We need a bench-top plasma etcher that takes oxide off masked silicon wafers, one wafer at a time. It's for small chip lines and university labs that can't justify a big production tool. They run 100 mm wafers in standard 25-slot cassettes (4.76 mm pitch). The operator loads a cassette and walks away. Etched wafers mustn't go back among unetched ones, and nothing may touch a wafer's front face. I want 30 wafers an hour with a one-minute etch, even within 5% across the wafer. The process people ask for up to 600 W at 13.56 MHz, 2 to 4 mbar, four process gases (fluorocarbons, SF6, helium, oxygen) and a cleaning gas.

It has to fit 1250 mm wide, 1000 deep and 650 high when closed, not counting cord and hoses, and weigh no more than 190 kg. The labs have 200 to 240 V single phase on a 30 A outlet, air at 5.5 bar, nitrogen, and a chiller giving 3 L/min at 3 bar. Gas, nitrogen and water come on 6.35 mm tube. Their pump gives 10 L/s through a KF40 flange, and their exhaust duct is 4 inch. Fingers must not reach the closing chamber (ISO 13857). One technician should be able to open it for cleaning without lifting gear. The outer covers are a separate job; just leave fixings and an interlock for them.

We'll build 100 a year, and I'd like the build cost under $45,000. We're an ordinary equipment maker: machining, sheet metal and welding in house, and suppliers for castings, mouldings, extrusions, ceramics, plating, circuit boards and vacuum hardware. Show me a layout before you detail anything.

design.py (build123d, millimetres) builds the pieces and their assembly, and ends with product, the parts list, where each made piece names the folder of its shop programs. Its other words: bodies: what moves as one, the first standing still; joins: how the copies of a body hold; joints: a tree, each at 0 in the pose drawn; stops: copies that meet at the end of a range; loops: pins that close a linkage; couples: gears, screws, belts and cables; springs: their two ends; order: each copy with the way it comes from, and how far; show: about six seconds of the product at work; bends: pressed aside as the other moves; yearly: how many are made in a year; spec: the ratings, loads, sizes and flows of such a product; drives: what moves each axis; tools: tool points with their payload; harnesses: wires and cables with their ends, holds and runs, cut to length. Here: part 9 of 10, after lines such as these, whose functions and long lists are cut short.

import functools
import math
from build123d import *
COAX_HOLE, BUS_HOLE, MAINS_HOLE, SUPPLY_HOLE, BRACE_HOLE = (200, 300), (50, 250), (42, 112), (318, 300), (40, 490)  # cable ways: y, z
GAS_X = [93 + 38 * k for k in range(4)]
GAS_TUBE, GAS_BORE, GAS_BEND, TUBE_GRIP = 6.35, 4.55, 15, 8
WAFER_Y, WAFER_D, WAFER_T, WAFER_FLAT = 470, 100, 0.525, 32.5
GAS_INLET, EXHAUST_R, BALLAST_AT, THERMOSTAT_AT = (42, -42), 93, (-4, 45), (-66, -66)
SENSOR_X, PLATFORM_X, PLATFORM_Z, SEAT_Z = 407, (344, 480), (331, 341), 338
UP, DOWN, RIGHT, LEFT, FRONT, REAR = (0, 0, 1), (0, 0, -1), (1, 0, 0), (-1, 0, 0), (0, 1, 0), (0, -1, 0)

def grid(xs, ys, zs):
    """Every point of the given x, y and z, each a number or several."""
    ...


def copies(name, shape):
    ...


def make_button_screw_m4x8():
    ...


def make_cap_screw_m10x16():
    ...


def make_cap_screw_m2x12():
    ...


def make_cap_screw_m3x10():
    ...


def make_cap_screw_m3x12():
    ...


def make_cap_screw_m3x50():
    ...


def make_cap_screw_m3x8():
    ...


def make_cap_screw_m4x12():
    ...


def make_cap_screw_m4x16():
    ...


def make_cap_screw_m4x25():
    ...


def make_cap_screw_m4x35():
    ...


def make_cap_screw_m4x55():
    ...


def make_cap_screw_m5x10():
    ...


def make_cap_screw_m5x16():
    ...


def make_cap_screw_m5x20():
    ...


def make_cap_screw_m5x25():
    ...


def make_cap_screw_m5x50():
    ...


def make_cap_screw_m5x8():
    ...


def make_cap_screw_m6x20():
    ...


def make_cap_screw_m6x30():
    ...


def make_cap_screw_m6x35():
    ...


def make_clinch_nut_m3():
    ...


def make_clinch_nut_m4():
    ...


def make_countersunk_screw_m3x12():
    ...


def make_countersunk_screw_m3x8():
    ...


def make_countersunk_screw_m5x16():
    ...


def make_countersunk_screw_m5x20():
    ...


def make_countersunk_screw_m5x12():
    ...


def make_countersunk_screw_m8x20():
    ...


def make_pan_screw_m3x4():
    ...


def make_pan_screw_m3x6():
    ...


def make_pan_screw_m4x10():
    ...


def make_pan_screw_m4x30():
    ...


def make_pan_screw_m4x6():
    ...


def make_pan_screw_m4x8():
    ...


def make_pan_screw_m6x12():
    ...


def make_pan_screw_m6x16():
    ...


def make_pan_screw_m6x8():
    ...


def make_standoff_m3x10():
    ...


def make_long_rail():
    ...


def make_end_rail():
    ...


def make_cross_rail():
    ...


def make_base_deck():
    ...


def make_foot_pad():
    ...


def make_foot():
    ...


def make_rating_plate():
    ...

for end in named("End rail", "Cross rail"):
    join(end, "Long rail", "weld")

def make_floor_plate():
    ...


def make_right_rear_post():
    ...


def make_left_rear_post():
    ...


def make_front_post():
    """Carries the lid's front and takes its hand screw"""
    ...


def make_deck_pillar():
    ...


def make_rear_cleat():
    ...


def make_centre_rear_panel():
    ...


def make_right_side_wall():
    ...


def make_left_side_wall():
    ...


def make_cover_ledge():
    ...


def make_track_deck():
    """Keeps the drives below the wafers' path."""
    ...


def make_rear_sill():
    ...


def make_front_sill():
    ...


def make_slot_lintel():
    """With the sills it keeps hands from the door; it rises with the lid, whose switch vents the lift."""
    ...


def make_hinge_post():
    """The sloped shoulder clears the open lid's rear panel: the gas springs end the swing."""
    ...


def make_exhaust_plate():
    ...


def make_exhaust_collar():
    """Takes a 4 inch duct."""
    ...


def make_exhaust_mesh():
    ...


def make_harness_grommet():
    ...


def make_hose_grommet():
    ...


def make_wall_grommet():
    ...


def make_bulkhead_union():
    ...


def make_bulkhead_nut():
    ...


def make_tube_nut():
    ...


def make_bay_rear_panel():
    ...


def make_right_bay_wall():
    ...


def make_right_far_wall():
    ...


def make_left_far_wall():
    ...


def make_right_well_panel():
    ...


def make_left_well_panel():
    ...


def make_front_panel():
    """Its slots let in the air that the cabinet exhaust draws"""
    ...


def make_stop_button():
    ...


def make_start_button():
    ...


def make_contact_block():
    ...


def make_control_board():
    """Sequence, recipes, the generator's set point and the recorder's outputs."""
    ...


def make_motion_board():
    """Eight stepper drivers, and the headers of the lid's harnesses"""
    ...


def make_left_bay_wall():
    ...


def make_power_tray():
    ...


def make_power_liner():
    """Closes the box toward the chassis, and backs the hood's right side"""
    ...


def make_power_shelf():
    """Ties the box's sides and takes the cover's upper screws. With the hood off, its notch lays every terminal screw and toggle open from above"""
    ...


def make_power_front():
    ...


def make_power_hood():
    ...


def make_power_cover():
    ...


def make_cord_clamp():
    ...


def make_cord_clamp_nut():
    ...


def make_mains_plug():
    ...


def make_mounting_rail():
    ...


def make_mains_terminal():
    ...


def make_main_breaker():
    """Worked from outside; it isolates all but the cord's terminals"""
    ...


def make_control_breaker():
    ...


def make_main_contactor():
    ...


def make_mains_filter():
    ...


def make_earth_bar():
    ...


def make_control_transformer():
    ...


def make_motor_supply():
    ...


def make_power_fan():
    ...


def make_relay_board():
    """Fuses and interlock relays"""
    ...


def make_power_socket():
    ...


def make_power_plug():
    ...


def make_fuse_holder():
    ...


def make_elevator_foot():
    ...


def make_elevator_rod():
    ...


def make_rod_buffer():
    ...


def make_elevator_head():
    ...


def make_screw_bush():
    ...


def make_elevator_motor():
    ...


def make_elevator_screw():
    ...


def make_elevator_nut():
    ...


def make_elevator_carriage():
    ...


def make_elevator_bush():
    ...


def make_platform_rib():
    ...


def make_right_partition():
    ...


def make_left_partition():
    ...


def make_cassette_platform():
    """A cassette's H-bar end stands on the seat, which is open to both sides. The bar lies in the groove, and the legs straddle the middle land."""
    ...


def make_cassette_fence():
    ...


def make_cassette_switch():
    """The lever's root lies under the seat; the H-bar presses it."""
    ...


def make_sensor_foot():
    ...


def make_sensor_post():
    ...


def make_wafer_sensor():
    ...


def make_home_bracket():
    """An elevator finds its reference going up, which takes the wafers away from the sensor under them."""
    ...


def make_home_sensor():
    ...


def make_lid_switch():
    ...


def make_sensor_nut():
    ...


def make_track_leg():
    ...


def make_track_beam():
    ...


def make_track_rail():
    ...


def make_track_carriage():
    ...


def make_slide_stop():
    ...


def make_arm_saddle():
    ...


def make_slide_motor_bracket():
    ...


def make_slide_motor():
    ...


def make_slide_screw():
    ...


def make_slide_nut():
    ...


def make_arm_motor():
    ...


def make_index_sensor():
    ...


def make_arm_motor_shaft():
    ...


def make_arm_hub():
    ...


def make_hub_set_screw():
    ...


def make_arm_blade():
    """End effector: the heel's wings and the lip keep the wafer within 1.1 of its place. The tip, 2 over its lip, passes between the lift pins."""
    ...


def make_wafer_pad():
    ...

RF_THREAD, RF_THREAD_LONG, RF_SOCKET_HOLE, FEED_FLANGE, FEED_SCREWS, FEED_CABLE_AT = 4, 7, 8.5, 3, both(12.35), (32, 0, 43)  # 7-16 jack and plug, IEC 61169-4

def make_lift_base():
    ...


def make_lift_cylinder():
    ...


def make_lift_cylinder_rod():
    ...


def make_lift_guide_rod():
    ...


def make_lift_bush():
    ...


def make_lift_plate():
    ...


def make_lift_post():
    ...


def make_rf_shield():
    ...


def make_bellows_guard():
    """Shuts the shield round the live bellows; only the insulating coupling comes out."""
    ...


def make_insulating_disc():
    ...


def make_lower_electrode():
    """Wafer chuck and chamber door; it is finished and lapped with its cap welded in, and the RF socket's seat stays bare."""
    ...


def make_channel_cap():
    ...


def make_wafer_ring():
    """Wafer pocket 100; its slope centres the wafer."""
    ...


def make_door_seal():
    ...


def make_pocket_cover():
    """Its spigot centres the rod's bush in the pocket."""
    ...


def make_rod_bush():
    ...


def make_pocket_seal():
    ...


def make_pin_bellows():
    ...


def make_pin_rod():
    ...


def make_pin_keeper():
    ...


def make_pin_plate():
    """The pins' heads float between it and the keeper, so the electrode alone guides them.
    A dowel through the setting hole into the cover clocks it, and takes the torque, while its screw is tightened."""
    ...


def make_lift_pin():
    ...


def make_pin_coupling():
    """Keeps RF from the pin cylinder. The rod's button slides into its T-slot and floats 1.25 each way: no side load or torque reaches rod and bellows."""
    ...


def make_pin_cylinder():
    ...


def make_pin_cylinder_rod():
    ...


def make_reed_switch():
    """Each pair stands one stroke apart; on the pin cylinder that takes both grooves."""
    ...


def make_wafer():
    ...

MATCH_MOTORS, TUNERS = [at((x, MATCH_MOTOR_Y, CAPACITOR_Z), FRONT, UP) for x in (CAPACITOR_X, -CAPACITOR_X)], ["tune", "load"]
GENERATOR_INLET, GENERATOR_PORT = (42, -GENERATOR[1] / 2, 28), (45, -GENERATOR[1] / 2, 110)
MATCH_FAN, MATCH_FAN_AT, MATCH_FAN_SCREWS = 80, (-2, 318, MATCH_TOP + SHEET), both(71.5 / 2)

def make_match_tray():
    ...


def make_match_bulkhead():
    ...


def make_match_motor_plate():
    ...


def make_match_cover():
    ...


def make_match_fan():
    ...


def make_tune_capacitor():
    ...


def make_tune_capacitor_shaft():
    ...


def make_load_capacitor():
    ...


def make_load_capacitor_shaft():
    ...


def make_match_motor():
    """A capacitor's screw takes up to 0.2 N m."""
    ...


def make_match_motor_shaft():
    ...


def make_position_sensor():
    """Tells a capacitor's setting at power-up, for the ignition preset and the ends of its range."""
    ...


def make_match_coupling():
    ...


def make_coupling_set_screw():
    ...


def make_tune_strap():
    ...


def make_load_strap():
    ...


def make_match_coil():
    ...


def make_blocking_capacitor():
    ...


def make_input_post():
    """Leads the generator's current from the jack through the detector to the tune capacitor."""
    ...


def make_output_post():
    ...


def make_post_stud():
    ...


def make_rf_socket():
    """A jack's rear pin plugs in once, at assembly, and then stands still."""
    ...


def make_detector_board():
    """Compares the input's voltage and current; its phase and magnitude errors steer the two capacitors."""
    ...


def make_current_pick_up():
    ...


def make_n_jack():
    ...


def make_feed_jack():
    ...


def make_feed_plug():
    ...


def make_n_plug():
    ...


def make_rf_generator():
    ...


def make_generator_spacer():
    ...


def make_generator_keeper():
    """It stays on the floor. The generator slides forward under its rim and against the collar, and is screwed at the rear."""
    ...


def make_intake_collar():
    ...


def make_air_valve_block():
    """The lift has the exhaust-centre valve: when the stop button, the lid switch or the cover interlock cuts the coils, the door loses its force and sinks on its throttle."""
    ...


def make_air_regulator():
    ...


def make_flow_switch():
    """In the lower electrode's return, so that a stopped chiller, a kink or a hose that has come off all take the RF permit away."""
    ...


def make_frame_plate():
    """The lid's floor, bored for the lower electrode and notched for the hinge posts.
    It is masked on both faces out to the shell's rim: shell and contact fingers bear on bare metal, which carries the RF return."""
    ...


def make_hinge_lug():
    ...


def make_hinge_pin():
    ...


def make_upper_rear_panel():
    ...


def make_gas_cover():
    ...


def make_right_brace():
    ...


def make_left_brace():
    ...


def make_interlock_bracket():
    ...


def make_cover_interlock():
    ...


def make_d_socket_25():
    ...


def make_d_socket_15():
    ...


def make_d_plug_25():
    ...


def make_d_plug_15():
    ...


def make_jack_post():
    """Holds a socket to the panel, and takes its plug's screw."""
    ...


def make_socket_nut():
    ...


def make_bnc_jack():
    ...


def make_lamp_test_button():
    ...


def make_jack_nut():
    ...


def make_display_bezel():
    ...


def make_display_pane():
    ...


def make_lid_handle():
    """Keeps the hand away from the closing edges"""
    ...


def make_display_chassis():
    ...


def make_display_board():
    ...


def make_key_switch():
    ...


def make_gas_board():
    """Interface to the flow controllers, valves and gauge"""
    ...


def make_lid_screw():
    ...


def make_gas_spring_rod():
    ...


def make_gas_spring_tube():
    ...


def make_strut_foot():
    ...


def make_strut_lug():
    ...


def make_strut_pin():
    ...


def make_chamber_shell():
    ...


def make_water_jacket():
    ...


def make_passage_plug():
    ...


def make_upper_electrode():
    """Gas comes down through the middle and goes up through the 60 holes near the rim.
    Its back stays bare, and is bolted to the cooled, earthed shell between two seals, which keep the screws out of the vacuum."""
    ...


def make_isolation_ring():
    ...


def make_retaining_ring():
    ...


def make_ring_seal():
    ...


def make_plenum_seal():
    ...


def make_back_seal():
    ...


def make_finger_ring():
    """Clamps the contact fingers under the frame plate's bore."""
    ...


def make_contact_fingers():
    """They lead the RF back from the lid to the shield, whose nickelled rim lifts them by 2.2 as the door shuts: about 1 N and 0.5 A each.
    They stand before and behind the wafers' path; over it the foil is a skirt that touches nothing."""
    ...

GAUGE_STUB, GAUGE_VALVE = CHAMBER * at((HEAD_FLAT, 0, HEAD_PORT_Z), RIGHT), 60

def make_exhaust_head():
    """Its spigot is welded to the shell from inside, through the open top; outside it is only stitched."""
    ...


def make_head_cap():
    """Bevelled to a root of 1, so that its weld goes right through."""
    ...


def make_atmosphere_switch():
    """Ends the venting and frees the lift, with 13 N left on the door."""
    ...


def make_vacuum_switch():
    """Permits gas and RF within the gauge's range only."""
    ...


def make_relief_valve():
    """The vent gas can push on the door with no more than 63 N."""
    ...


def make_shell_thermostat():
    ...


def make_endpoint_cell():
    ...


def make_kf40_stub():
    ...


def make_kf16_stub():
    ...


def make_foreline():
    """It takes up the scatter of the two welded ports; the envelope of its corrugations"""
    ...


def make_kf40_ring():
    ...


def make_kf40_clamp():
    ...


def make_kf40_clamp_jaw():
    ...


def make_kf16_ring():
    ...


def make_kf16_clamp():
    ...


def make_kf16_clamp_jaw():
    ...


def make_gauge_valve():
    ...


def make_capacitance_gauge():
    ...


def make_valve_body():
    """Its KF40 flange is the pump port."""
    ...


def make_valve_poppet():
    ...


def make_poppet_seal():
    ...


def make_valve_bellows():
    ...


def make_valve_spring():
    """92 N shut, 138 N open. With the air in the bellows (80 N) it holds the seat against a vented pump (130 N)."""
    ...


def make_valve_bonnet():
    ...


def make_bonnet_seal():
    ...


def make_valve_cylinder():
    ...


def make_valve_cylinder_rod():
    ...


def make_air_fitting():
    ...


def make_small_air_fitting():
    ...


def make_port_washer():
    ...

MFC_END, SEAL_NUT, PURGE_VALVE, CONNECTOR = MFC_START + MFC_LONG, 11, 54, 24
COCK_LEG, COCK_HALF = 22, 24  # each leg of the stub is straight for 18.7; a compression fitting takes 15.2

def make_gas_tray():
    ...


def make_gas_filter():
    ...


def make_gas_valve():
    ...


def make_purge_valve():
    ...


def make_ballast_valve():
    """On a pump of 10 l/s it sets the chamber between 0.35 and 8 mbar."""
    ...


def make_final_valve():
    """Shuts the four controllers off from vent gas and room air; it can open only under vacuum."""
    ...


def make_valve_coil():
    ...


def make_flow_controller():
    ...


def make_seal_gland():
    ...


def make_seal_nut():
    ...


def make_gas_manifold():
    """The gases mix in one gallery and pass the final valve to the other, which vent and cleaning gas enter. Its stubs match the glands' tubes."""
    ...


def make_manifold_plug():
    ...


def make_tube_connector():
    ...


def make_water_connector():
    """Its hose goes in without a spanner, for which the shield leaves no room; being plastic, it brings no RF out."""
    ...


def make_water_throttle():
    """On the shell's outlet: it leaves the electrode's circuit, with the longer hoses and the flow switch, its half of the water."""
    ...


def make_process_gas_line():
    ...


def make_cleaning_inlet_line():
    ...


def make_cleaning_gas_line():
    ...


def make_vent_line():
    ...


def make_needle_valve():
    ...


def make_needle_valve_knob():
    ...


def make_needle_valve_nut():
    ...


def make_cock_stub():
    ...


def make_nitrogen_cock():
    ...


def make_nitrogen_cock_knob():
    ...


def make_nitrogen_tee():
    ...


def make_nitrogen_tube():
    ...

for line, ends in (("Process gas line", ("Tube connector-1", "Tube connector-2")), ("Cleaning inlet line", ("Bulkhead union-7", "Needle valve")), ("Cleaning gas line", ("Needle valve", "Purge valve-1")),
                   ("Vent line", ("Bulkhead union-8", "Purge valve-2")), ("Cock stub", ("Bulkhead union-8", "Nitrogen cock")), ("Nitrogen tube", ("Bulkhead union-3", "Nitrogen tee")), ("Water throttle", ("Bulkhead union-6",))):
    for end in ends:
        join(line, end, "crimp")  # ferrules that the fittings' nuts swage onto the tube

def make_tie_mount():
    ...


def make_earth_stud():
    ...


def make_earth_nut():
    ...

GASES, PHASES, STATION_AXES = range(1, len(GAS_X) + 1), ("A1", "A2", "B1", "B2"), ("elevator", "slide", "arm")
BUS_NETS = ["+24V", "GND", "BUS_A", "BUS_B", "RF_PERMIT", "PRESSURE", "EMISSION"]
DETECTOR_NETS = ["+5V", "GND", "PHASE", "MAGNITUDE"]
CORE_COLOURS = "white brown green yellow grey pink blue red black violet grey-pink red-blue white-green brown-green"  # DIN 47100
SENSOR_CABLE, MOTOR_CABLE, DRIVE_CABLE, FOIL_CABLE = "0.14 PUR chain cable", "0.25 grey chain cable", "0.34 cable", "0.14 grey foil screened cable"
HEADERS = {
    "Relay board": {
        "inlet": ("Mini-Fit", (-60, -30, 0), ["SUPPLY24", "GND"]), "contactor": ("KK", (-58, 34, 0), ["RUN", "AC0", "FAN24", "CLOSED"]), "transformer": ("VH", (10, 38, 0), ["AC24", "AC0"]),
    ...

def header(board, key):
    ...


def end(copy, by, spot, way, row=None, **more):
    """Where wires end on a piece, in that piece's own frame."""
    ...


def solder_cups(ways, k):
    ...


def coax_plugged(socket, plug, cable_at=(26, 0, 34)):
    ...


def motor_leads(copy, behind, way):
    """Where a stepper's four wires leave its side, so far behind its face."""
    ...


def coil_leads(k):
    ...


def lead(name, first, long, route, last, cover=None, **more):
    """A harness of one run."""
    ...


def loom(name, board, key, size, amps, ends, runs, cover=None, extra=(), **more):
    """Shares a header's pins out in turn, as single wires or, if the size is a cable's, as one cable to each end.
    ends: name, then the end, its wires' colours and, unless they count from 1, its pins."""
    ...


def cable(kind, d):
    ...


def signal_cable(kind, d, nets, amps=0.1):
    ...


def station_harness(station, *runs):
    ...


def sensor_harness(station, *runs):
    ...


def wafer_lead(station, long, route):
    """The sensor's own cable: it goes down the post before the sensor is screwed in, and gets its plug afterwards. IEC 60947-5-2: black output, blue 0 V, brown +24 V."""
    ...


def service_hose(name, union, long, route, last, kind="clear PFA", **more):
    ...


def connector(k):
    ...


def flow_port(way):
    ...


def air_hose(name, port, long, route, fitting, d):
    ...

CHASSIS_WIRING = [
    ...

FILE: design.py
    loom("Position leads", "Motion board", "positions", SENSOR_CABLE, 0.01,
         {tuner: (end(f"Position sensor-{k}", "lead", (-11, 0, 12), LEFT, pitch=1.2), "brown green white") for k, tuner in enumerate(TUNERS, 1)},
         [["tune", 115, (66, 70, 108), (30, 80, 98), "tune motor", 185, (-70, 86, 100), (-124, 100, 100), (-140, 132, 98), "match motors", 150, (-148, 186, 108), (-172, 180, 160), "board"],
          ["load", 155, (-76, 70, 110), (-122, 92, 102), (-141, 130, 100), "match motors"]], across=7, after="Hinge post-1"),
    lead("Detector cable", header("Detector board", "errors"), 255, [(47, 338, 234), (50, 298, 232), (35, 262, 208), (-20, 251, 205), "detector", 155], header("Motion board", "detector"),
         cables=signal_cable("4x0.14 screened cable", 4.4, DETECTOR_NETS), after="Hinge post-1"),
    loom("Match fan lead", "Motion board", "match fan", "AWG24", 0.1, {"fan": (end("Match fan-1", "lead", (-26, -MATCH_FAN / 2, 6), REAR, RIGHT, pitch=1.5), "red black yellow")},
         [["fan", 75, (-36, 258, 204), "detector", 160, "board"]], "twisted", after="Hinge post-1"),
    loom("Match motor harness", "Motion board", "match motors", MOTOR_CABLE, 1.2, {"tune": motor_leads("Match motor-1", 43.5, LEFT), "load": motor_leads("Match motor-2", 43.5, LEFT)},
         [["tune", 95, (30, 84, 125), (18, 82, 98), "tune motor", 180, (-70, 88, 98), (-122, 104, 98), (-138, 135, 96), "match motors", 130, (-148, 192, 100), (-188, 215, 132), "board"], ["load", 118, (-112, 92, 130), (-132, 125, 100), "match motors"]],
         across=7, after="Hinge post-1"),
    station_harness("send", ["slide", 235, (298, 572, 255), (285, 572, 150), (265, 570, 100), "send slide", 125, (207, 555, 95), "send track", 140, (188, 412, 94), "send right", 115, "send middle", 115, "send left", 295, (-155, 368, 98), (-165, 300, 150), (-185, 277, 238), "board"],
                    ["elevator", 220, (292, 460, 95), (250, 415, 93), "send right"], ["arm", 305, (165, 418, 270), (215, 400, 185), (185, 392, 108), "send right"]),
    station_harness("receive", ["arm", 295, (-165, 522, 270), (-195, 560, 185), (-203, 525, 105), "receive track", 130, "receive wall", 150, (-215, 305, 104), (-198, 280, 150), (-198, 277, 170), "board"],
                    ["elevator", 155, (-292, 480, 95), (-250, 515, 93), (-210, 505, 93), "receive track"], ["slide", 245, (-292, 379, 265), (-262, 380, 200), (-222, 385, 120), "receive wall"]),
    sensor_harness("send", ["slide", 200, (146, 495, 180), (215, 495, 125), (232, 478, 100), "send sensors 1", 180, (215, 395, 100), (150, 365, 98), "send sensors 2", 190, "send sensors 3", 145, (125, 85, 96), "send sensors 4", 135,
                            "send sensors 5", 225, (-150, 57, 100), (-183, 85, 104), (-188, 135, 122), "board"],
                   ["elevator", 275, (323, 590, 292), (322, 585, 150), (305, 556, 100), "send home", 135, (240, 535, 96), (232, 485, 96), "send sensors 1"],
                   ["arm", 300, (162, 425, 268), (205, 408, 195), (165, 380, 125), (137, 358, 100), "send sensors 2"],
                   ["cassette", 225, (396, 438, 255), (420, 420, 203), (444, 402, 240), "send loop", 85, (448, 400, 280), (466, 398, 290), (485, 400, 280), "send drop", 280, (489, 402, 180), (478, 402, 115), (440, 402, 92),
                    "send well", 275, (290, 404, 96), (225, 402, 98), (150, 362, 98), "send sensors 2"],
                   ["wafer", 95, (430, 418, 88), (395, 405, 89), "send well"]),
    wafer_lead("send", 275, [*grid(SENSOR_X, WAFER_Y, (250, 115)), (407, 480, 103), (412, 498, 102), (436, 490, 92)]),
    sensor_harness("receive", ["arm", 285, (-162, 515, 268), (-195, 535, 195), (-165, 500, 115), "receive sensors 1", 95, (-165, 415, 104), "receive sensors 2", 140, (-182, 305, 96), "receive sensors 3", 160, (-175, 180, 110), (-188, 146, 148), "board"],
                   ["slide", 160, (-143, 452, 175), (-153, 482, 120), "receive sensors 1"],
                   ["elevator", 275, (-323, 590, 292), (-322, 585, 150), (-305, 556, 100), "receive home", 195, (-215, 545, 106), (-160, 495, 98), "receive sensors 1"],
                   ["cassette", 235, (-396, 438, 255), (-420, 408, 203), (-444, 378, 240), "receive loop", 85, (-448, 376, 280), (-466, 374, 290), (-485, 376, 280), "receive drop", 285, (-489, 378, 180), (-478, 380, 115), (-440, 395, 92),
                    "receive well", 205, (-300, 392, 96), (-235, 388, 104), (-200, 396, 102), "receive sensors 2"],
                   ["wafer", 95, (-430, 418, 88), (-395, 405, 89), "receive well"]),
    wafer_lead("receive", 370, [*grid(-SENSOR_X, WAFER_Y, (250, 115)), (-407, 460, 103), (-414, 442, 103), (-448, 448, 103), (-468, 480, 92), (-453, 500, 87), (-438, 485, 87)]),
    loom("Lift sensor harness", "Motion board", "lift sensors", SENSOR_CABLE, 0.01,
         {name: (end(f"Reed switch-{k}", "lead", (-3, 0, 0), LEFT, pitch=1.2), "black blue") for name, k in (("lift up", 2), ("lift down", 1), ("pins up", 4), ("pins down", 3))},
         [["pins up", 70, (-30, 462, 243), "pin sensors", 275, (-38, 402, 214), (-52, 398, 165), (-85, 398, 135), (-122, 391, 120), (-138, 368, 100), "lift sensors 1", 105, "lift sensors 2", 145, (-150, 195, 112), (-188, 180, 150), "board"],
          ["pins down", 185, (34, 480, 229), (20, 502, 222), (-20, 502, 220), (-36, 472, 220), "pin sensors"], ["lift up", 220, (-52, 455, 150), (-70, 405, 115), (-130, 378, 105), "lift sensors 1"], ["lift down", 200, (-52, 455, 113), (-70, 405, 108), (-130, 378, 103), "lift sensors 1"]],
         after="Hinge post-1"),
    loom("Lid switch lead", "Motion board", "lid switch", DRIVE_CABLE, 0.05, {"switch": (end("Lid switch-1", "lead", (0, 0, -55), DOWN, pitch=1.5), "red yellow")},
         [["switch", 290, (-125, 625, 250), (-190, 590, 140), (-222, 562, 102), "lid switch 1", 140, "lid switch 2", 210, (-226, 340, 104), (-216, 270, 104), (-198, 246, 125), "board"]], across=4, after="@deck"),
    lead("Bus cable", header("Motion board", "bus"), 195, [(-188, 108, 299), (-178, 65, 304), (-150, 20, 300), "bus 1", 190, "bus 2", 360, (140, 18, 285), (200, 46, 253), *grid((232, 262), *BUS_HOLE), (322, 75, 240),
                                                         "bus 3", 215, (346, 205, 232), (392, 243, 248), (440, 245, 252)], {**header("Control board", "bus"), "fitted_in_place": True},
         cables=signal_cable("8x0.14 screened cable", 5.4, BUS_NETS), after="@right wall"),
    lead("Generator cable", header("Control board", "generator"), 135, [(436, 205, 250), (404, 176, 232), "generator", 230, (398, 92, 243), (400, 48, 258), (408, 18, 230), (414, 36, 199)],
         end("RF generator-1", "D-sub 9", Vector(GENERATOR_PORT) - (0, 3, 0), REAR, RIGHT), cables=signal_cable("8x0.14 screened cable", 5.4, HEADERS["Control board"]["generator"][2]), after="@right wall"),
    loom("Recorder leads", "Control board", "recorder", FOIL_CABLE, 0.01, {"socket": (solder_cups(15, 3), "white brown green yellow black")},
         [["board", 300, (462, 110, 240), (476, 88, 228), (490, 62, 200), (486, 28, 140), (445, 32, 106), (408, 36, 103), "socket"]]),
    lead("RF cable", coax_plugged("RF generator-1", "N plug-2"), 620,
         [(466, 62, 235), (470, 125, 282), (430, 188, 306), (365, 203, 314), (310, 202, 311), (255, 200, 301), (225, 200, 299), (160, 222, 275), (110, 278, 238)],
         coax_plugged("N jack-1", "N plug-1"), cables=cable("grey coax", 10.3)),
    lead("Feed cable", coax_plugged("Feed jack-1", "Feed plug-1", FEED_CABLE_AT), 420, [(-146, 318, 240), (-162, 272, 240), (-135, 224, 241), (-80, 210, 242), (-25, 232, 243), (0, 295, 244)],
         coax_plugged("Feed jack-2", "Feed plug-2", FEED_CABLE_AT), cables=cable("RG-393 brown PTFE coax", 9.9), after="Hinge post-1"),
]
LID_WIRING = [
    loom("P1 socket leads", "Gas board", "P1", FOIL_CABLE, 0.5, {"socket": (solder_cups(25, 1), CORE_COLOURS)}, [["socket", 128, (-168, 36, 399), (-156, 62, 420), (-168, 78, 437), "board"]], after="@display"),
    loom("P2 socket leads", "Gas board", "P2", DRIVE_CABLE, 0.9, {"socket": (solder_cups(15, 1), CORE_COLOURS)},
         [["socket", 160, (-112, 45, 396), (-138, 96, 410), (-168, 104, 415), "board"]], after="@display"),
    loom("P4 socket leads", "Gas board", "P4", "AWG24", 0.1, {"socket": (solder_cups(15, 2), "white brown green yellow"), "monitor": (end("BNC jack-2", "solder", (0, 0, -14), DOWN, RIGHT, pitch=1.6), "blue black")},
         [["socket", 50, (-243, 32, 508), "fork", 110, (-202, 40, 490), (-176, 55, 485), (-172, 76, 485), "board"], ["monitor", 90, (-243, 32, 434), (-246, 39, 476), "fork"]],
         forks={"fork": ((-230, *BRACE_HOLE), RIGHT)}, after="@display"),
    loom("J10 socket leads", "Display board", "J10", FOIL_CABLE, 0.2, {"socket": (solder_cups(25, 2), CORE_COLOURS)},
         [["socket", 115, "display 1", 230, (-100, 185, 384), (-172, 245, 384), "display 2", 145, "display 3", 125, "display 4", 215, (-192, 584, 412), (-196, 570, 478), (-196, 592, 520), "board"]], after="@display"),
    loom("Lamp test leads", "Display board", "lamp test", "AWG22", 0.01, {"button": (end("Lamp test button-1", "solder", (0, 0, -20), DOWN, RIGHT, pitch=3), "white white")},
         [["button", 240, (-248, 55, 540), (-250, 85, 450), (-247, 110, 392), "lamp test 1", 200, "lamp test 2", 200, "lamp test 3", 235, (-245, 555, 405), (-228, 585, 520), (-217, 598, 558), "board"]], "twisted", across=4, after="@display"),
    loom("Gas valve harness", "Gas board", "valves", SENSOR_CABLE, 0.17,
         {**{f"coil {k}": coil_leads(k) for k in GASES}, "interlock": (end("Cover interlock-1", "spade 4.8", (0, -6, -26), DOWN, FRONT, pitch=9), "yellow green")},
         [["board", 175, (-120, 132, 398), "gas valves", 155, (25, 110, 395), (45, 66, 440), "fork 1", 40, "fork 2", 40, "fork 3", 70, (182, 68, 448), "coil 4"],
          *[[f"fork {k}", 32, f"coil {k}"] for k in GASES[:-1]], ["fork 3", 150, (164, 58, 475), (198, 98, 515), "interlock"]],
         forks={f"fork {k}": ((x - 32, 64, 450), RIGHT) for k, x in enumerate(GAS_X[:-1], 1)}, after="@display"),
    loom("Controller harness", "Gas board", "controllers", FOIL_CABLE, 0.13,
         {f"controller {k}": (end(f"Flow controller-{k}", "D-sub 9", (0, 0, 128), UP, FRONT, keyed="label"), "red black blue white", 3, 4, 6, 2) for k in GASES},
         [["board", 205, (-150, 162, 455), (-80, 165, 398), "controllers", 250, (30, 165, 398), (42, 163, 470), (38, 162, 545), "fork 1", 38, "fork 2", 38, "fork 3", 88, (195, 162, 563), "controller 4"],
          *[[f"fork {k}", 46, f"controller {k}"] for k in GASES[:-1]]], "ties",
         forks={f"fork {k}": ((x - 30, 162, 566), RIGHT) for k, x in enumerate(GAS_X[:-1], 1)}, across=9, after="@display"),
    loom("Chamber harness", "Gas board", "chamber", SENSOR_CABLE, 0.2,
         {"cleaning": coil_leads(5), "vent": coil_leads(6), "gauge": (end("Capacitance gauge-1", "pluggable 3.81 3", (0, 0, 115), UP, RIGHT), "red black white"),
          "isolation": (end("Gauge valve-1", "lead", (60, 0, GAUGE_VALVE / 2), RIGHT, UP, pitch=2), "blue red"), "switch": (end("Atmosphere switch-1", "lead", (0, 0, 45), UP, RIGHT, pitch=2), "red brown"),
          "thermostat": (end("Shell thermostat-1", "lead", (0, 0, 14), UP, RIGHT, pitch=2), "green white"), "vacuum": (end("Vacuum switch-1", "lead", (0, 0, 45), UP, RIGHT, pitch=2), "white yellow")},
         [["board", 170, (-160, 198, 432), (-120, 262, 398), "chamber 1", 170, "chamber 2", 190, (122, 335, 385), (150, 400, 385), "chamber 3", 115, "chamber 4", 195, (145, 592, 420), (100, 565, 495), "isolation"],
          ["chamber 2", 125, (122, 307, 420), (140, 308, 450), "vent"], ["chamber 2", 180, (118, 312, 425), (150, 316, 462), (186, 309, 456), "cleaning"],
          ["chamber 3", 195, (200, 490, 400), (250, 478, 460), (257, 471, 492), "gauge"], ["chamber 4", 265, (140, 600, 425), (70, 590, 485), (10, 578, 502), "switch"],
          ["chamber 1", 255, (-45, 275, 392), (-32, 305, 450), (-55, 370, 495), (-65, 398, 495), "thermostat"], ["chamber 1", 230, (-42, 274, 392), (-24, 305, 455), (-3, 355, 500), "vacuum"]], "ties", across=7, after="@display"),
    loom("Ballast valve lead", "Gas board", "ballast", SENSOR_CABLE, 0.17, {"coil": coil_leads(7)},
         [["coil", 330, (52, 70, 470), (30, 115, 440), (-60, 146, 410), (-160, 166, 415), "board"]], after="@display"),
    loom("Final valve lead", "Gas board", "final", SENSOR_CABLE, 0.17, {"coil": coil_leads(8)},
         [["coil", 220, (88, 262, 474), (60, 220, 440), (25, 174, 394), "controllers", 185, (-80, 170, 392), (-160, 178, 412), "board"]], across=9, after="@display"),
    lead("Endpoint lead", end("Endpoint cell-1", "lead", (0, 0, 32), UP), 115, [(-4, 264, 400), (-35, 242, 394), "endpoint 1", 255, (-130, 238, 405), (-200, 240, 455), (-223, 205, 465), "endpoint 2", 145],
         end("BNC jack-1", "solder", (0, 0, -14), DOWN), cables=cable("grey coax", 2.8), across=3, after="@display"),
]
HOSES = [
    service_hose("Air supply hose", 1, 135, [(165, 48, 176), (190, 62, 140), (198, 82, 114)], end("Air regulator-1", "fitting", (0, -20, 25), REAR), "clear PU", after="Hinge post-1"),
    lead("Regulated air hose", end("Air regulator-1", "fitting", (-20, 0, 25), LEFT), 115, [(150, 130, 112), (142, 155, 108), (152, 180, 101)], end("Air valve block-1", "fitting", (-22, -32, 12), LEFT),
         cables=cable("clear PU hose 6x4", 6), after="Hinge post-1"),
    service_hose("Electrode coolant in", 2, 180, [(166, 55, 135), (205, 80, 170), (232, 110, 175), "coolant in wall 1", 180, "coolant in wall 2", 220, (222, 375, 165), (165, 425, 112), "coolant in 1", 150, (150, 545, 96), "coolant in 2", 290,
                                               (20, 570, 115), (-25, 575, 175), (-17, 535, 250)], connector(3), after="Hinge post-1"),
    service_hose("Coolant return", 4, 120, [(216, 62, 135), (231, 100, 148)], flow_port(REAR), after="Hinge post-1"),
    lead("Electrode coolant out", flow_port(FRONT), 115, ["coolant out wall", 225, (228, 385, 142), (185, 450, 106), "coolant out 1", 130, (170, 568, 96), "coolant out 2", 290, (52, 588, 115), (12, 582, 175), (15, 535, 250)],
         connector(4), cables=cable("clear PFA hose 6.35x4.3", GAS_TUBE), across=7, after="Hinge post-1"),
    service_hose("Jacket coolant in", 5, 225, [(15, 70, 412), (-5, 140, 405), (-30, 190, 392), "jacket 1", 355, (-55, 285, 402), (-150, 360, 420), (-190, 430, 422), (-180, 466, 422)], connector(1), after="@display"),
    service_hose("Jacket coolant out", 6, 230, [(56, 90, 410), (58, 170, 396), "jacket 2", 330, (62, 295, 402), (135, 385, 422), (188, 430, 424), (180, 466, 422)], connector(2), after="@display"),
    service_hose("Ballast hose", 3, 425, [(208, 52, 186), (175, 60, 215), (100, 55, 245), (20, 50, 285), (*BALLAST_AT, 345)], end("Ballast valve-1", "fitting", (0, PURGE_VALVE, 0), FRONT), "white PE"),
    lead("Vent hose", end("Nitrogen cock-1", "fitting", (0, 0, COCK_HALF), UP), 385, [(265, -80, 324), (287, -80, 250), (300, -84, 177), (293, -98, 106), (272, -114, 58)],
         end("Nitrogen tee-1", "fitting", (29, 0, 0), RIGHT), cables=cable("white PE hose 6.35x4.3", GAS_TUBE)),
    air_hose("Valve air hose", (0, -27), 755,
             [(205, 130, 250), (215, 40, 302), (215, -6, 303), (205, -26, 312), (209, -22, 350), (220, -20, 391), (219, -12, 428), (218.5, 10, 433), (218, 40, 440), (180, 80, 465), (60, 90, 448)], "Air fitting-3", 6),
    air_hose("Lift up hose", (12, 27), 380, [(195, 255, 180), (170, 310, 170), (140, 385, 125), (50, 392, 110)], "Air fitting-1", 6),
    air_hose("Lift down hose", (-12, 27), 170, [(176, 258, 182), (135, 320, 182), "lift hose", 190, (115, 390, 181), (50, 392, 183)], "Air fitting-2", 6),
    air_hose("Pins up hose", (-12, 9), 375, [(175, 240, 205), (130, 345, 232), (80, 398, 234), (24, 414, 226)], "Small air fitting-1", 4),
    air_hose("Pins down hose", (12, 9), 425, [(200, 240, 215), (145, 345, 252), (85, 400, 252), (24, 414, 251)], "Small air fitting-2", 4),
]

if __name__ == "__main__":
    assembly = Compound(children=[
        *copies("Long rail", make_long_rail()),  # Long rail
        *copies("End rail", make_end_rail()),  # End rail
        *copies("Cross rail", make_cross_rail()),  # Cross rail
        *copies("Base deck", make_base_deck()),  # Base deck
        *copies("Foot pad", make_foot_pad()),  # Foot pad
        *copies("Foot", make_foot()),  # Foot
        *copies("Rating plate", make_rating_plate()),  # Rating plate
        *copies("Floor plate", make_floor_plate()),  # Floor plate
        *copies("Right rear post", make_right_rear_post()),  # Right rear post
        *copies("Left rear post", make_left_rear_post()),  # Left rear post
        *copies("Front post", make_front_post()),  # Front post
        *copies("Deck pillar", make_deck_pillar()),  # Deck pillar
        *copies("Rear cleat", make_rear_cleat()),  # Rear cleat
        *copies("Centre rear panel", make_centre_rear_panel()),  # Centre rear panel
        *copies("Right side wall", make_right_side_wall()),  # Right side wall
        *copies("Left side wall", make_left_side_wall()),  # Left side wall
        *copies("Cover ledge", make_cover_ledge()),  # Cover ledge
        *copies("Track deck", make_track_deck()),  # Track deck
        *copies("Rear sill", make_rear_sill()),  # Rear sill
        *copies("Front sill", make_front_sill()),  # Front sill
        *copies("Slot lintel", make_slot_lintel()),  # Slot lintel
        *copies("Hinge post", make_hinge_post()),  # Hinge post
        *copies("Exhaust plate", make_exhaust_plate()),  # Exhaust plate
        *copies("Exhaust collar", make_exhaust_collar()),  # Exhaust collar
        *copies("Exhaust mesh", make_exhaust_mesh()),  # Exhaust mesh
        *copies("Harness grommet", make_harness_grommet()),  # Harness grommet
        *copies("Hose grommet", make_hose_grommet()),  # Hose grommet
        *copies("Wall grommet", make_wall_grommet()),  # Wall grommet
        *copies("Bulkhead union", make_bulkhead_union()),  # Bulkhead union
        *copies("Bulkhead nut", make_bulkhead_nut()),  # Bulkhead nut
        *copies("Tube nut", make_tube_nut()),  # Tube nut
        *copies("Bay rear panel", make_bay_rear_panel()),  # Bay rear panel
        *copies("Right bay wall", make_right_bay_wall()),  # Right bay wall
        *copies("Right far wall", make_right_far_wall()),  # Right far wall
        *copies("Left far wall", make_left_far_wall()),  # Left far wall
        *copies("Right well panel", make_right_well_panel()),  # Right well panel
        *copies("Left well panel", make_left_well_panel()),  # Left well panel
        *copies("Front panel", make_front_panel()),  # Front panel
        *copies("Stop button", make_stop_button()),  # Stop button
        *copies("Start button", make_start_button()),  # Start button
        *copies("Contact block", make_contact_block()),  # Contact block
        *copies("Control board", make_control_board()),  # Control board
        *copies("Motion board", make_motion_board()),  # Motion board
        *copies("Left bay wall", make_left_bay_wall()),  # Left bay wall
        *copies("Power tray", make_power_tray()),  # Power tray
        *copies("Power liner", make_power_liner()),  # Power liner
        *copies("Power shelf", make_power_shelf()),  # Power shelf
        *copies("Power front", make_power_front()),  # Power front
        *copies("Power hood", make_power_hood()),  # Power hood
        *copies("Power cover", make_power_cover()),  # Power cover
        *copies("Cord clamp", make_cord_clamp()),  # Cord clamp
        *copies("Cord clamp nut", make_cord_clamp_nut()),  # Cord clamp nut
        *copies("Mains plug", make_mains_plug()),  # Mains plug
        *copies("Mounting rail", make_mounting_rail()),  # Mounting rail
        *copies("Mains terminal", make_mains_terminal()),  # Mains terminal
        *copies("Main breaker", make_main_breaker()),  # Main breaker
        *copies("Control breaker", make_control_breaker()),  # Control breaker
        *copies("Main contactor", make_main_contactor()),  # Main contactor
        *copies("Mains filter", make_mains_filter()),  # Mains filter
        *copies("Earth bar", make_earth_bar()),  # Earth bar
        *copies("Control transformer", make_control_transformer()),  # Control transformer
        *copies("Motor supply", make_motor_supply()),  # Motor supply
        *copies("Power fan", make_power_fan()),  # Power fan
        *copies("Relay board", make_relay_board()),  # Relay board
        *copies("Power socket", make_power_socket()),  # Power socket
        *copies("Power plug", make_power_plug()),  # Power plug
        *copies("Fuse holder", make_fuse_holder()),  # Fuse holder
        *copies("Elevator foot", make_elevator_foot()),  # Elevator foot
        *copies("Elevator rod", make_elevator_rod()),  # Elevator rod
        *copies("Rod buffer", make_rod_buffer()),  # Rod buffer
        *copies("Elevator head", make_elevator_head()),  # Elevator head
        *copies("Screw bush", make_screw_bush()),  # Screw bush
        *copies("Elevator motor", make_elevator_motor()),  # Elevator motor
        *copies("Elevator screw", make_elevator_screw()),  # Elevator screw
        *copies("Elevator nut", make_elevator_nut()),  # Elevator nut
        *copies("Elevator carriage", make_elevator_carriage()),  # Elevator carriage
        *copies("Elevator bush", make_elevator_bush()),  # Elevator bush
        *copies("Platform rib", make_platform_rib()),  # Platform rib
        *copies("Right partition", make_right_partition()),  # Right partition
        *copies("Left partition", make_left_partition()),  # Left partition
        *copies("Cassette platform", make_cassette_platform()),  # Cassette platform
        *copies("Cassette fence", make_cassette_fence()),  # Cassette fence
        *copies("Cassette switch", make_cassette_switch()),  # Cassette switch
        *copies("Sensor post", make_sensor_post()),  # Sensor post
        *copies("Sensor foot", make_sensor_foot()),  # Sensor foot
        *copies("Home sensor", make_home_sensor()),  # Home sensor
        *copies("Lid switch", make_lid_switch()),  # Lid switch
        *copies("Wafer sensor", make_wafer_sensor()),  # Wafer sensor
        *copies("Home bracket", make_home_bracket()),  # Home bracket
        *copies("Sensor nut", make_sensor_nut()),  # Sensor nut
        *copies("Track leg", make_track_leg()),  # Track leg
        *copies("Track beam", make_track_beam()),  # Track beam
        *copies("Track rail", make_track_rail()),  # Track rail
        *copies("Track carriage", make_track_carriage()),  # Track carriage
        *copies("Slide stop", make_slide_stop()),  # Slide stop
        *copies("Arm saddle", make_arm_saddle()),  # Arm saddle
        *copies("Slide motor bracket", make_slide_motor_bracket()),  # Slide motor bracket
        *copies("Slide motor", make_slide_motor()),  # Slide motor
        *copies("Slide screw", make_slide_screw()),  # Slide screw
        *copies("Slide nut", make_slide_nut()),  # Slide nut
        *copies("Arm motor", make_arm_motor()),  # Arm motor
        *copies("Arm motor shaft", make_arm_motor_shaft()),  # Arm motor shaft
        *copies("Index sensor", make_index_sensor()),  # Index sensor
        *copies("Arm hub", make_arm_hub()),  # Arm hub
        *copies("Hub set screw", make_hub_set_screw()),  # Hub set screw
        *copies("Arm blade", make_arm_blade()),  # Arm blade
        *copies("Wafer pad", make_wafer_pad()),  # Wafer pad
        *copies("Lift base", make_lift_base()),  # Lift base
        *copies("Lift cylinder", make_lift_cylinder()),  # Lift cylinder
        *copies("Lift cylinder rod", make_lift_cylinder_rod()),  # Lift cylinder rod
        *copies("Lift guide rod", make_lift_guide_rod()),  # Lift guide rod

        *copies("Lift bush", make_lift_bush()),  # Lift bush
        *copies("Lift plate", make_lift_plate()),  # Lift plate
        *copies("Lift post", make_lift_post()),  # Lift post
        *copies("RF shield", make_rf_shield()),  # RF shield
        *copies("Bellows guard", make_bellows_guard()),  # Bellows guard
        *copies("Insulating disc", make_insulating_disc()),  # Insulating disc
        *copies("Lower electrode", make_lower_electrode()),  # Lower electrode
        *copies("Channel cap", make_channel_cap()),  # Channel cap
        *copies("Wafer ring", make_wafer_ring()),  # Wafer ring
        *copies("Door seal", make_door_seal()),  # Door seal
        *copies("Pocket cover", make_pocket_cover()),  # Pocket cover
        *copies("Rod bush", make_rod_bush()),  # Rod bush
        *copies("Pocket seal", make_pocket_seal()),  # Pocket seal
        *copies("Pin bellows", make_pin_bellows()),  # Pin bellows
        *copies("Pin rod", make_pin_rod()),  # Pin rod
        *copies("Pin keeper", make_pin_keeper()),  # Pin keeper
        *copies("Pin plate", make_pin_plate()),  # Pin plate
        *copies("Lift pin", make_lift_pin()),  # Lift pin
        *copies("Pin coupling", make_pin_coupling()),  # Pin coupling
        *copies("Pin cylinder", make_pin_cylinder()),  # Pin cylinder
        *copies("Pin cylinder rod", make_pin_cylinder_rod()),  # Pin cylinder rod
        *copies("Reed switch", make_reed_switch()),  # Reed switch
        *copies("Wafer", make_wafer()),  # Wafer
        *copies("Match tray", make_match_tray()),  # Match tray
        *copies("Match bulkhead", make_match_bulkhead()),  # Match bulkhead
        *copies("Match motor plate", make_match_motor_plate()),  # Match motor plate
        *copies("Match cover", make_match_cover()),  # Match cover
        *copies("Match fan", make_match_fan()),  # Match fan
        *copies("Tune capacitor", make_tune_capacitor()),  # Tune capacitor
        *copies("Tune capacitor shaft", make_tune_capacitor_shaft()),  # Tune capacitor shaft
        *copies("Load capacitor", make_load_capacitor()),  # Load capacitor
        *copies("Load capacitor shaft", make_load_capacitor_shaft()),  # Load capacitor shaft
        *copies("Match motor", make_match_motor()),  # Match motor
        *copies("Match motor shaft", make_match_motor_shaft()),  # Match motor shaft
        *copies("Position sensor", make_position_sensor()),  # Position sensor
        *copies("Match coupling", make_match_coupling()),  # Match coupling
        *copies("Coupling set screw", make_coupling_set_screw()),  # Coupling set screw
        *copies("Tune strap", make_tune_strap()),  # Tune strap
        *copies("Load strap", make_load_strap()),  # Load strap
        *copies("Match coil", make_match_coil()),  # Match coil
        *copies("Blocking capacitor", make_blocking_capacitor()),  # Blocking capacitor
        *copies("Input post", make_input_post()),  # Input post
        *copies("Output post", make_output_post()),  # Output post
        *copies("Post stud", make_post_stud()),  # Post stud
        *copies("RF socket", make_rf_socket()),  # RF socket
        *copies("Detector board", make_detector_board()),  # Detector board
        *copies("Current pick-up", make_current_pick_up()),  # Current pick-up
        *copies("N jack", make_n_jack()),  # N jack
        *copies("Feed jack", make_feed_jack()),  # Feed jack
        *copies("Feed plug", make_feed_plug()),  # Feed plug
        *copies("N plug", make_n_plug()),  # N plug
        *copies("RF generator", make_rf_generator()),  # RF generator
        *copies("Generator spacer", make_generator_spacer()),  # Generator spacer
        *copies("Generator keeper", make_generator_keeper()),  # Generator keeper
        *copies("Intake collar", make_intake_collar()),  # Intake collar
        *copies("Air valve block", make_air_valve_block()),  # Air valve block
        *copies("Air regulator", make_air_regulator()),  # Air regulator
        *copies("Flow switch", make_flow_switch()),  # Flow switch
        *copies("Tie mount", make_tie_mount()),  # Tie mount
        *copies("Earth stud", make_earth_stud()),  # Earth stud
        *copies("Earth nut", make_earth_nut()),  # Earth nut
        *copies("Frame plate", make_frame_plate()),  # Frame plate
        *copies("Hinge lug", make_hinge_lug()),  # Hinge lug
        *copies("Hinge pin", make_hinge_pin()),  # Hinge pin
        *copies("Upper rear panel", make_upper_rear_panel()),  # Upper rear panel
        *copies("Gas cover", make_gas_cover()),  # Gas cover
        *copies("Right brace", make_right_brace()),  # Right brace
        *copies("Left brace", make_left_brace()),  # Left brace
        *copies("Interlock bracket", make_interlock_bracket()),  # Interlock bracket
        *copies("Cover interlock", make_cover_interlock()),  # Cover interlock
        *copies("D socket 25", make_d_socket_25()),  # D socket 25
        *copies("D socket 15", make_d_socket_15()),  # D socket 15
        *copies("D plug 25", make_d_plug_25()),  # D plug 25
        *copies("D plug 15", make_d_plug_15()),  # D plug 15
        *copies("Jack post", make_jack_post()),  # Jack post
        *copies("Socket nut", make_socket_nut()),  # Socket nut
        *copies("BNC jack", make_bnc_jack()),  # BNC jack
        *copies("Lamp test button", make_lamp_test_button()),  # Lamp test button
        *copies("Jack nut", make_jack_nut()),  # Jack nut
        *copies("Display bezel", make_display_bezel()),  # Display bezel
        *copies("Display pane", make_display_pane()),  # Display pane
        *copies("Lid handle", make_lid_handle()),  # Lid handle
        *copies("Display chassis", make_display_chassis()),  # Display chassis
        *copies("Display board", make_display_board()),  # Display board
        *copies("Key switch", make_key_switch()),  # Key switch
        *copies("Gas board", make_gas_board()),  # Gas board
        *copies("Lid screw", make_lid_screw()),  # Lid screw
        *copies("Gas spring rod", make_gas_spring_rod()),  # Gas spring rod
        *copies("Gas spring tube", make_gas_spring_tube()),  # Gas spring tube
        *copies("Strut foot", make_strut_foot()),  # Strut foot
        *copies("Strut lug", make_strut_lug()),  # Strut lug
        *copies("Strut pin", make_strut_pin()),  # Strut pin
        *copies("Chamber shell", make_chamber_shell()),  # Chamber shell
        *copies("Water jacket", make_water_jacket()),  # Water jacket
        *copies("Passage plug", make_passage_plug()),  # Passage plug
        *copies("Upper electrode", make_upper_electrode()),  # Upper electrode
        *copies("Isolation ring", make_isolation_ring()),  # Isolation ring
        *copies("Retaining ring", make_retaining_ring()),  # Retaining ring
        *copies("Ring seal", make_ring_seal()),  # Ring seal
        *copies("Plenum seal", make_plenum_seal()),  # Plenum seal
        *copies("Back seal", make_back_seal()),  # Back seal
        *copies("Finger ring", make_finger_ring()),  # Finger ring
        *copies("Contact fingers", make_contact_fingers()),  # Contact fingers
        *copies("Exhaust head", make_exhaust_head()),  # Exhaust head
        *copies("Head cap", make_head_cap()),  # Head cap
        *copies("Atmosphere switch", make_atmosphere_switch()),  # Atmosphere switch
        *copies("Vacuum switch", make_vacuum_switch()),  # Vacuum switch
        *copies("Relief valve", make_relief_valve()),  # Relief valve
        *copies("Shell thermostat", make_shell_thermostat()),  # Shell thermostat
        *copies("Endpoint cell", make_endpoint_cell()),  # Endpoint cell
        *copies("KF40 stub", make_kf40_stub()),  # KF40 stub
        *copies("KF16 stub", make_kf16_stub()),  # KF16 stub
        *copies("Foreline", make_foreline()),  # Foreline
        *copies("KF40 ring", make_kf40_ring()),  # KF40 ring
        *copies("KF40 clamp", make_kf40_clamp()),  # KF40 clamp
        *copies("KF40 clamp jaw", make_kf40_clamp_jaw()),  # KF40 clamp jaw
        *copies("KF16 ring", make_kf16_ring()),  # KF16 ring
        *copies("KF16 clamp", make_kf16_clamp()),  # KF16 clamp
        *copies("KF16 clamp jaw", make_kf16_clamp_jaw()),  # KF16 clamp jaw
        *copies("Gauge valve", make_gauge_valve()),  # Gauge valve
        *copies("Capacitance gauge", make_capacitance_gauge()),  # Capacitance gauge
        *copies("Valve body", make_valve_body()),  # Valve body
        *copies("Valve poppet", make_valve_poppet()),  # Valve poppet
        *copies("Poppet seal", make_poppet_seal()),  # Poppet seal
        *copies("Valve bellows", make_valve_bellows()),  # Valve bellows
        *copies("Valve spring", make_valve_spring()),  # Valve spring
        *copies("Valve bonnet", make_valve_bonnet()),  # Valve bonnet
        *copies("Bonnet seal", make_bonnet_seal()),  # Bonnet seal
        *copies("Valve cylinder", make_valve_cylinder()),  # Valve cylinder
        *copies("Valve cylinder rod", make_valve_cylinder_rod()),  # Valve cylinder rod
        *copies("Air fitting", make_air_fitting()),  # Air fitting
        *copies("Small air fitting", make_small_air_fitting()),  # Small air fitting
        *copies("Port washer", make_port_washer()),  # Port washer
        *copies("Gas tray", make_gas_tray()),  # Gas tray
        *copies("Gas filter", make_gas_filter()),  # Gas filter
        *copies("Gas valve", make_gas_valve()),  # Gas valve
        *copies("Purge valve", make_purge_valve()),  # Purge valve
        *copies("Ballast valve", make_ballast_valve()),  # Ballast valve
        *copies("Final valve", make_final_valve()),  # Final valve
        *copies("Valve coil", make_valve_coil()),  # Valve coil
        *copies("Flow controller", make_flow_controller()),  # Flow controller
        *copies("Seal gland", make_seal_gland()),  # Seal gland
        *copies("Seal nut", make_seal_nut()),  # Seal nut
        *copies("Gas manifold", make_gas_manifold()),  # Gas manifold
        *copies("Manifold plug", make_manifold_plug()),  # Manifold plug
        *copies("Tube connector", make_tube_connector()),  # Tube connector
        *copies("Water connector", make_water_connector()),  # Water connector
        *copies("Water throttle", make_water_throttle()),  # Water throttle
        *copies("Process gas line", make_process_gas_line()),  # Process gas line
        *copies("Cleaning inlet line", make_cleaning_inlet_line()),  # Cleaning inlet line
        *copies("Cleaning gas line", make_cleaning_gas_line()),  # Cleaning gas line
        *copies("Vent line", make_vent_line()),  # Vent line
        *copies("Needle valve", make_needle_valve()),  # Needle valve
        *copies("Needle valve knob", make_needle_valve_knob()),  # Needle valve knob
        *copies("Needle valve nut", make_needle_valve_nut()),  # Needle valve nut
        *copies("Cock stub", make_cock_stub()),  # Cock stub
        *copies("Nitrogen cock", make_nitrogen_cock()),  # Nitrogen cock
        *copies("Nitrogen cock knob", make_nitrogen_cock_knob()),  # Nitrogen cock knob
        *copies("Nitrogen tee", make_nitrogen_tee()),  # Nitrogen tee
        *copies("Nitrogen tube", make_nitrogen_tube()),  # Nitrogen tube
        *copies("Button screw M4x8", make_button_screw_m4x8()),  # Button screw M4x8
        *copies("Cap screw M10x16", make_cap_screw_m10x16()),  # Cap screw M10x16
        *copies("Cap screw M2x12", make_cap_screw_m2x12()),  # Cap screw M2x12
        *copies("Cap screw M3x10", make_cap_screw_m3x10()),  # Cap screw M3x10
        *copies("Cap screw M3x12", make_cap_screw_m3x12()),  # Cap screw M3x12
        *copies("Cap screw M3x50", make_cap_screw_m3x50()),  # Cap screw M3x50
        *copies("Cap screw M3x8", make_cap_screw_m3x8()),  # Cap screw M3x8
        *copies("Cap screw M4x12", make_cap_screw_m4x12()),  # Cap screw M4x12
        *copies("Cap screw M4x16", make_cap_screw_m4x16()),  # Cap screw M4x16
        *copies("Cap screw M4x25", make_cap_screw_m4x25()),  # Cap screw M4x25
        *copies("Cap screw M4x35", make_cap_screw_m4x35()),  # Cap screw M4x35
        *copies("Cap screw M4x55", make_cap_screw_m4x55()),  # Cap screw M4x55
        *copies("Cap screw M5x10", make_cap_screw_m5x10()),  # Cap screw M5x10
        *copies("Cap screw M5x16", make_cap_screw_m5x16()),  # Cap screw M5x16
        *copies("Cap screw M5x20", make_cap_screw_m5x20()),  # Cap screw M5x20
        *copies("Cap screw M5x25", make_cap_screw_m5x25()),  # Cap screw M5x25
        *copies("Cap screw M5x50", make_cap_screw_m5x50()),  # Cap screw M5x50
        *copies("Cap screw M5x8", make_cap_screw_m5x8()),  # Cap screw M5x8
        *copies("Cap screw M6x20", make_cap_screw_m6x20()),  # Cap screw M6x20
        *copies("Cap screw M6x30", make_cap_screw_m6x30()),  # Cap screw M6x30
        *copies("Cap screw M6x35", make_cap_screw_m6x35()),  # Cap screw M6x35
        *copies("Clinch nut M3", make_clinch_nut_m3()),  # Clinch nut M3
        *copies("Clinch nut M4", make_clinch_nut_m4()),  # Clinch nut M4
        *copies("Countersunk screw M3x12", make_countersunk_screw_m3x12()),  # Countersunk screw M3x12
        *copies("Countersunk screw M3x8", make_countersunk_screw_m3x8()),  # Countersunk screw M3x8
        *copies("Countersunk screw M5x16", make_countersunk_screw_m5x16()),  # Countersunk screw M5x16
        *copies("Countersunk screw M5x20", make_countersunk_screw_m5x20()),  # Countersunk screw M5x20
        *copies("Countersunk screw M5x12", make_countersunk_screw_m5x12()),  # Countersunk screw M5x12
        *copies("Countersunk screw M8x20", make_countersunk_screw_m8x20()),  # Countersunk screw M8x20
        *copies("Pan screw M3x4", make_pan_screw_m3x4()),  # Pan screw M3x4
        *copies("Pan screw M3x6", make_pan_screw_m3x6()),  # Pan screw M3x6
        *copies("Pan screw M4x10", make_pan_screw_m4x10()),  # Pan screw M4x10
        *copies("Pan screw M4x30", make_pan_screw_m4x30()),  # Pan screw M4x30
        *copies("Pan screw M4x6", make_pan_screw_m4x6()),  # Pan screw M4x6
        *copies("Pan screw M4x8", make_pan_screw_m4x8()),  # Pan screw M4x8
        *copies("Pan screw M6x12", make_pan_screw_m6x12()),  # Pan screw M6x12
        *copies("Pan screw M6x16", make_pan_screw_m6x16()),  # Pan screw M6x16
        *copies("Pan screw M6x8", make_pan_screw_m6x8()),  # Pan screw M6x8
        *copies("Standoff M3x10", make_standoff_m3x10()),  # Standoff M3x10
    ])
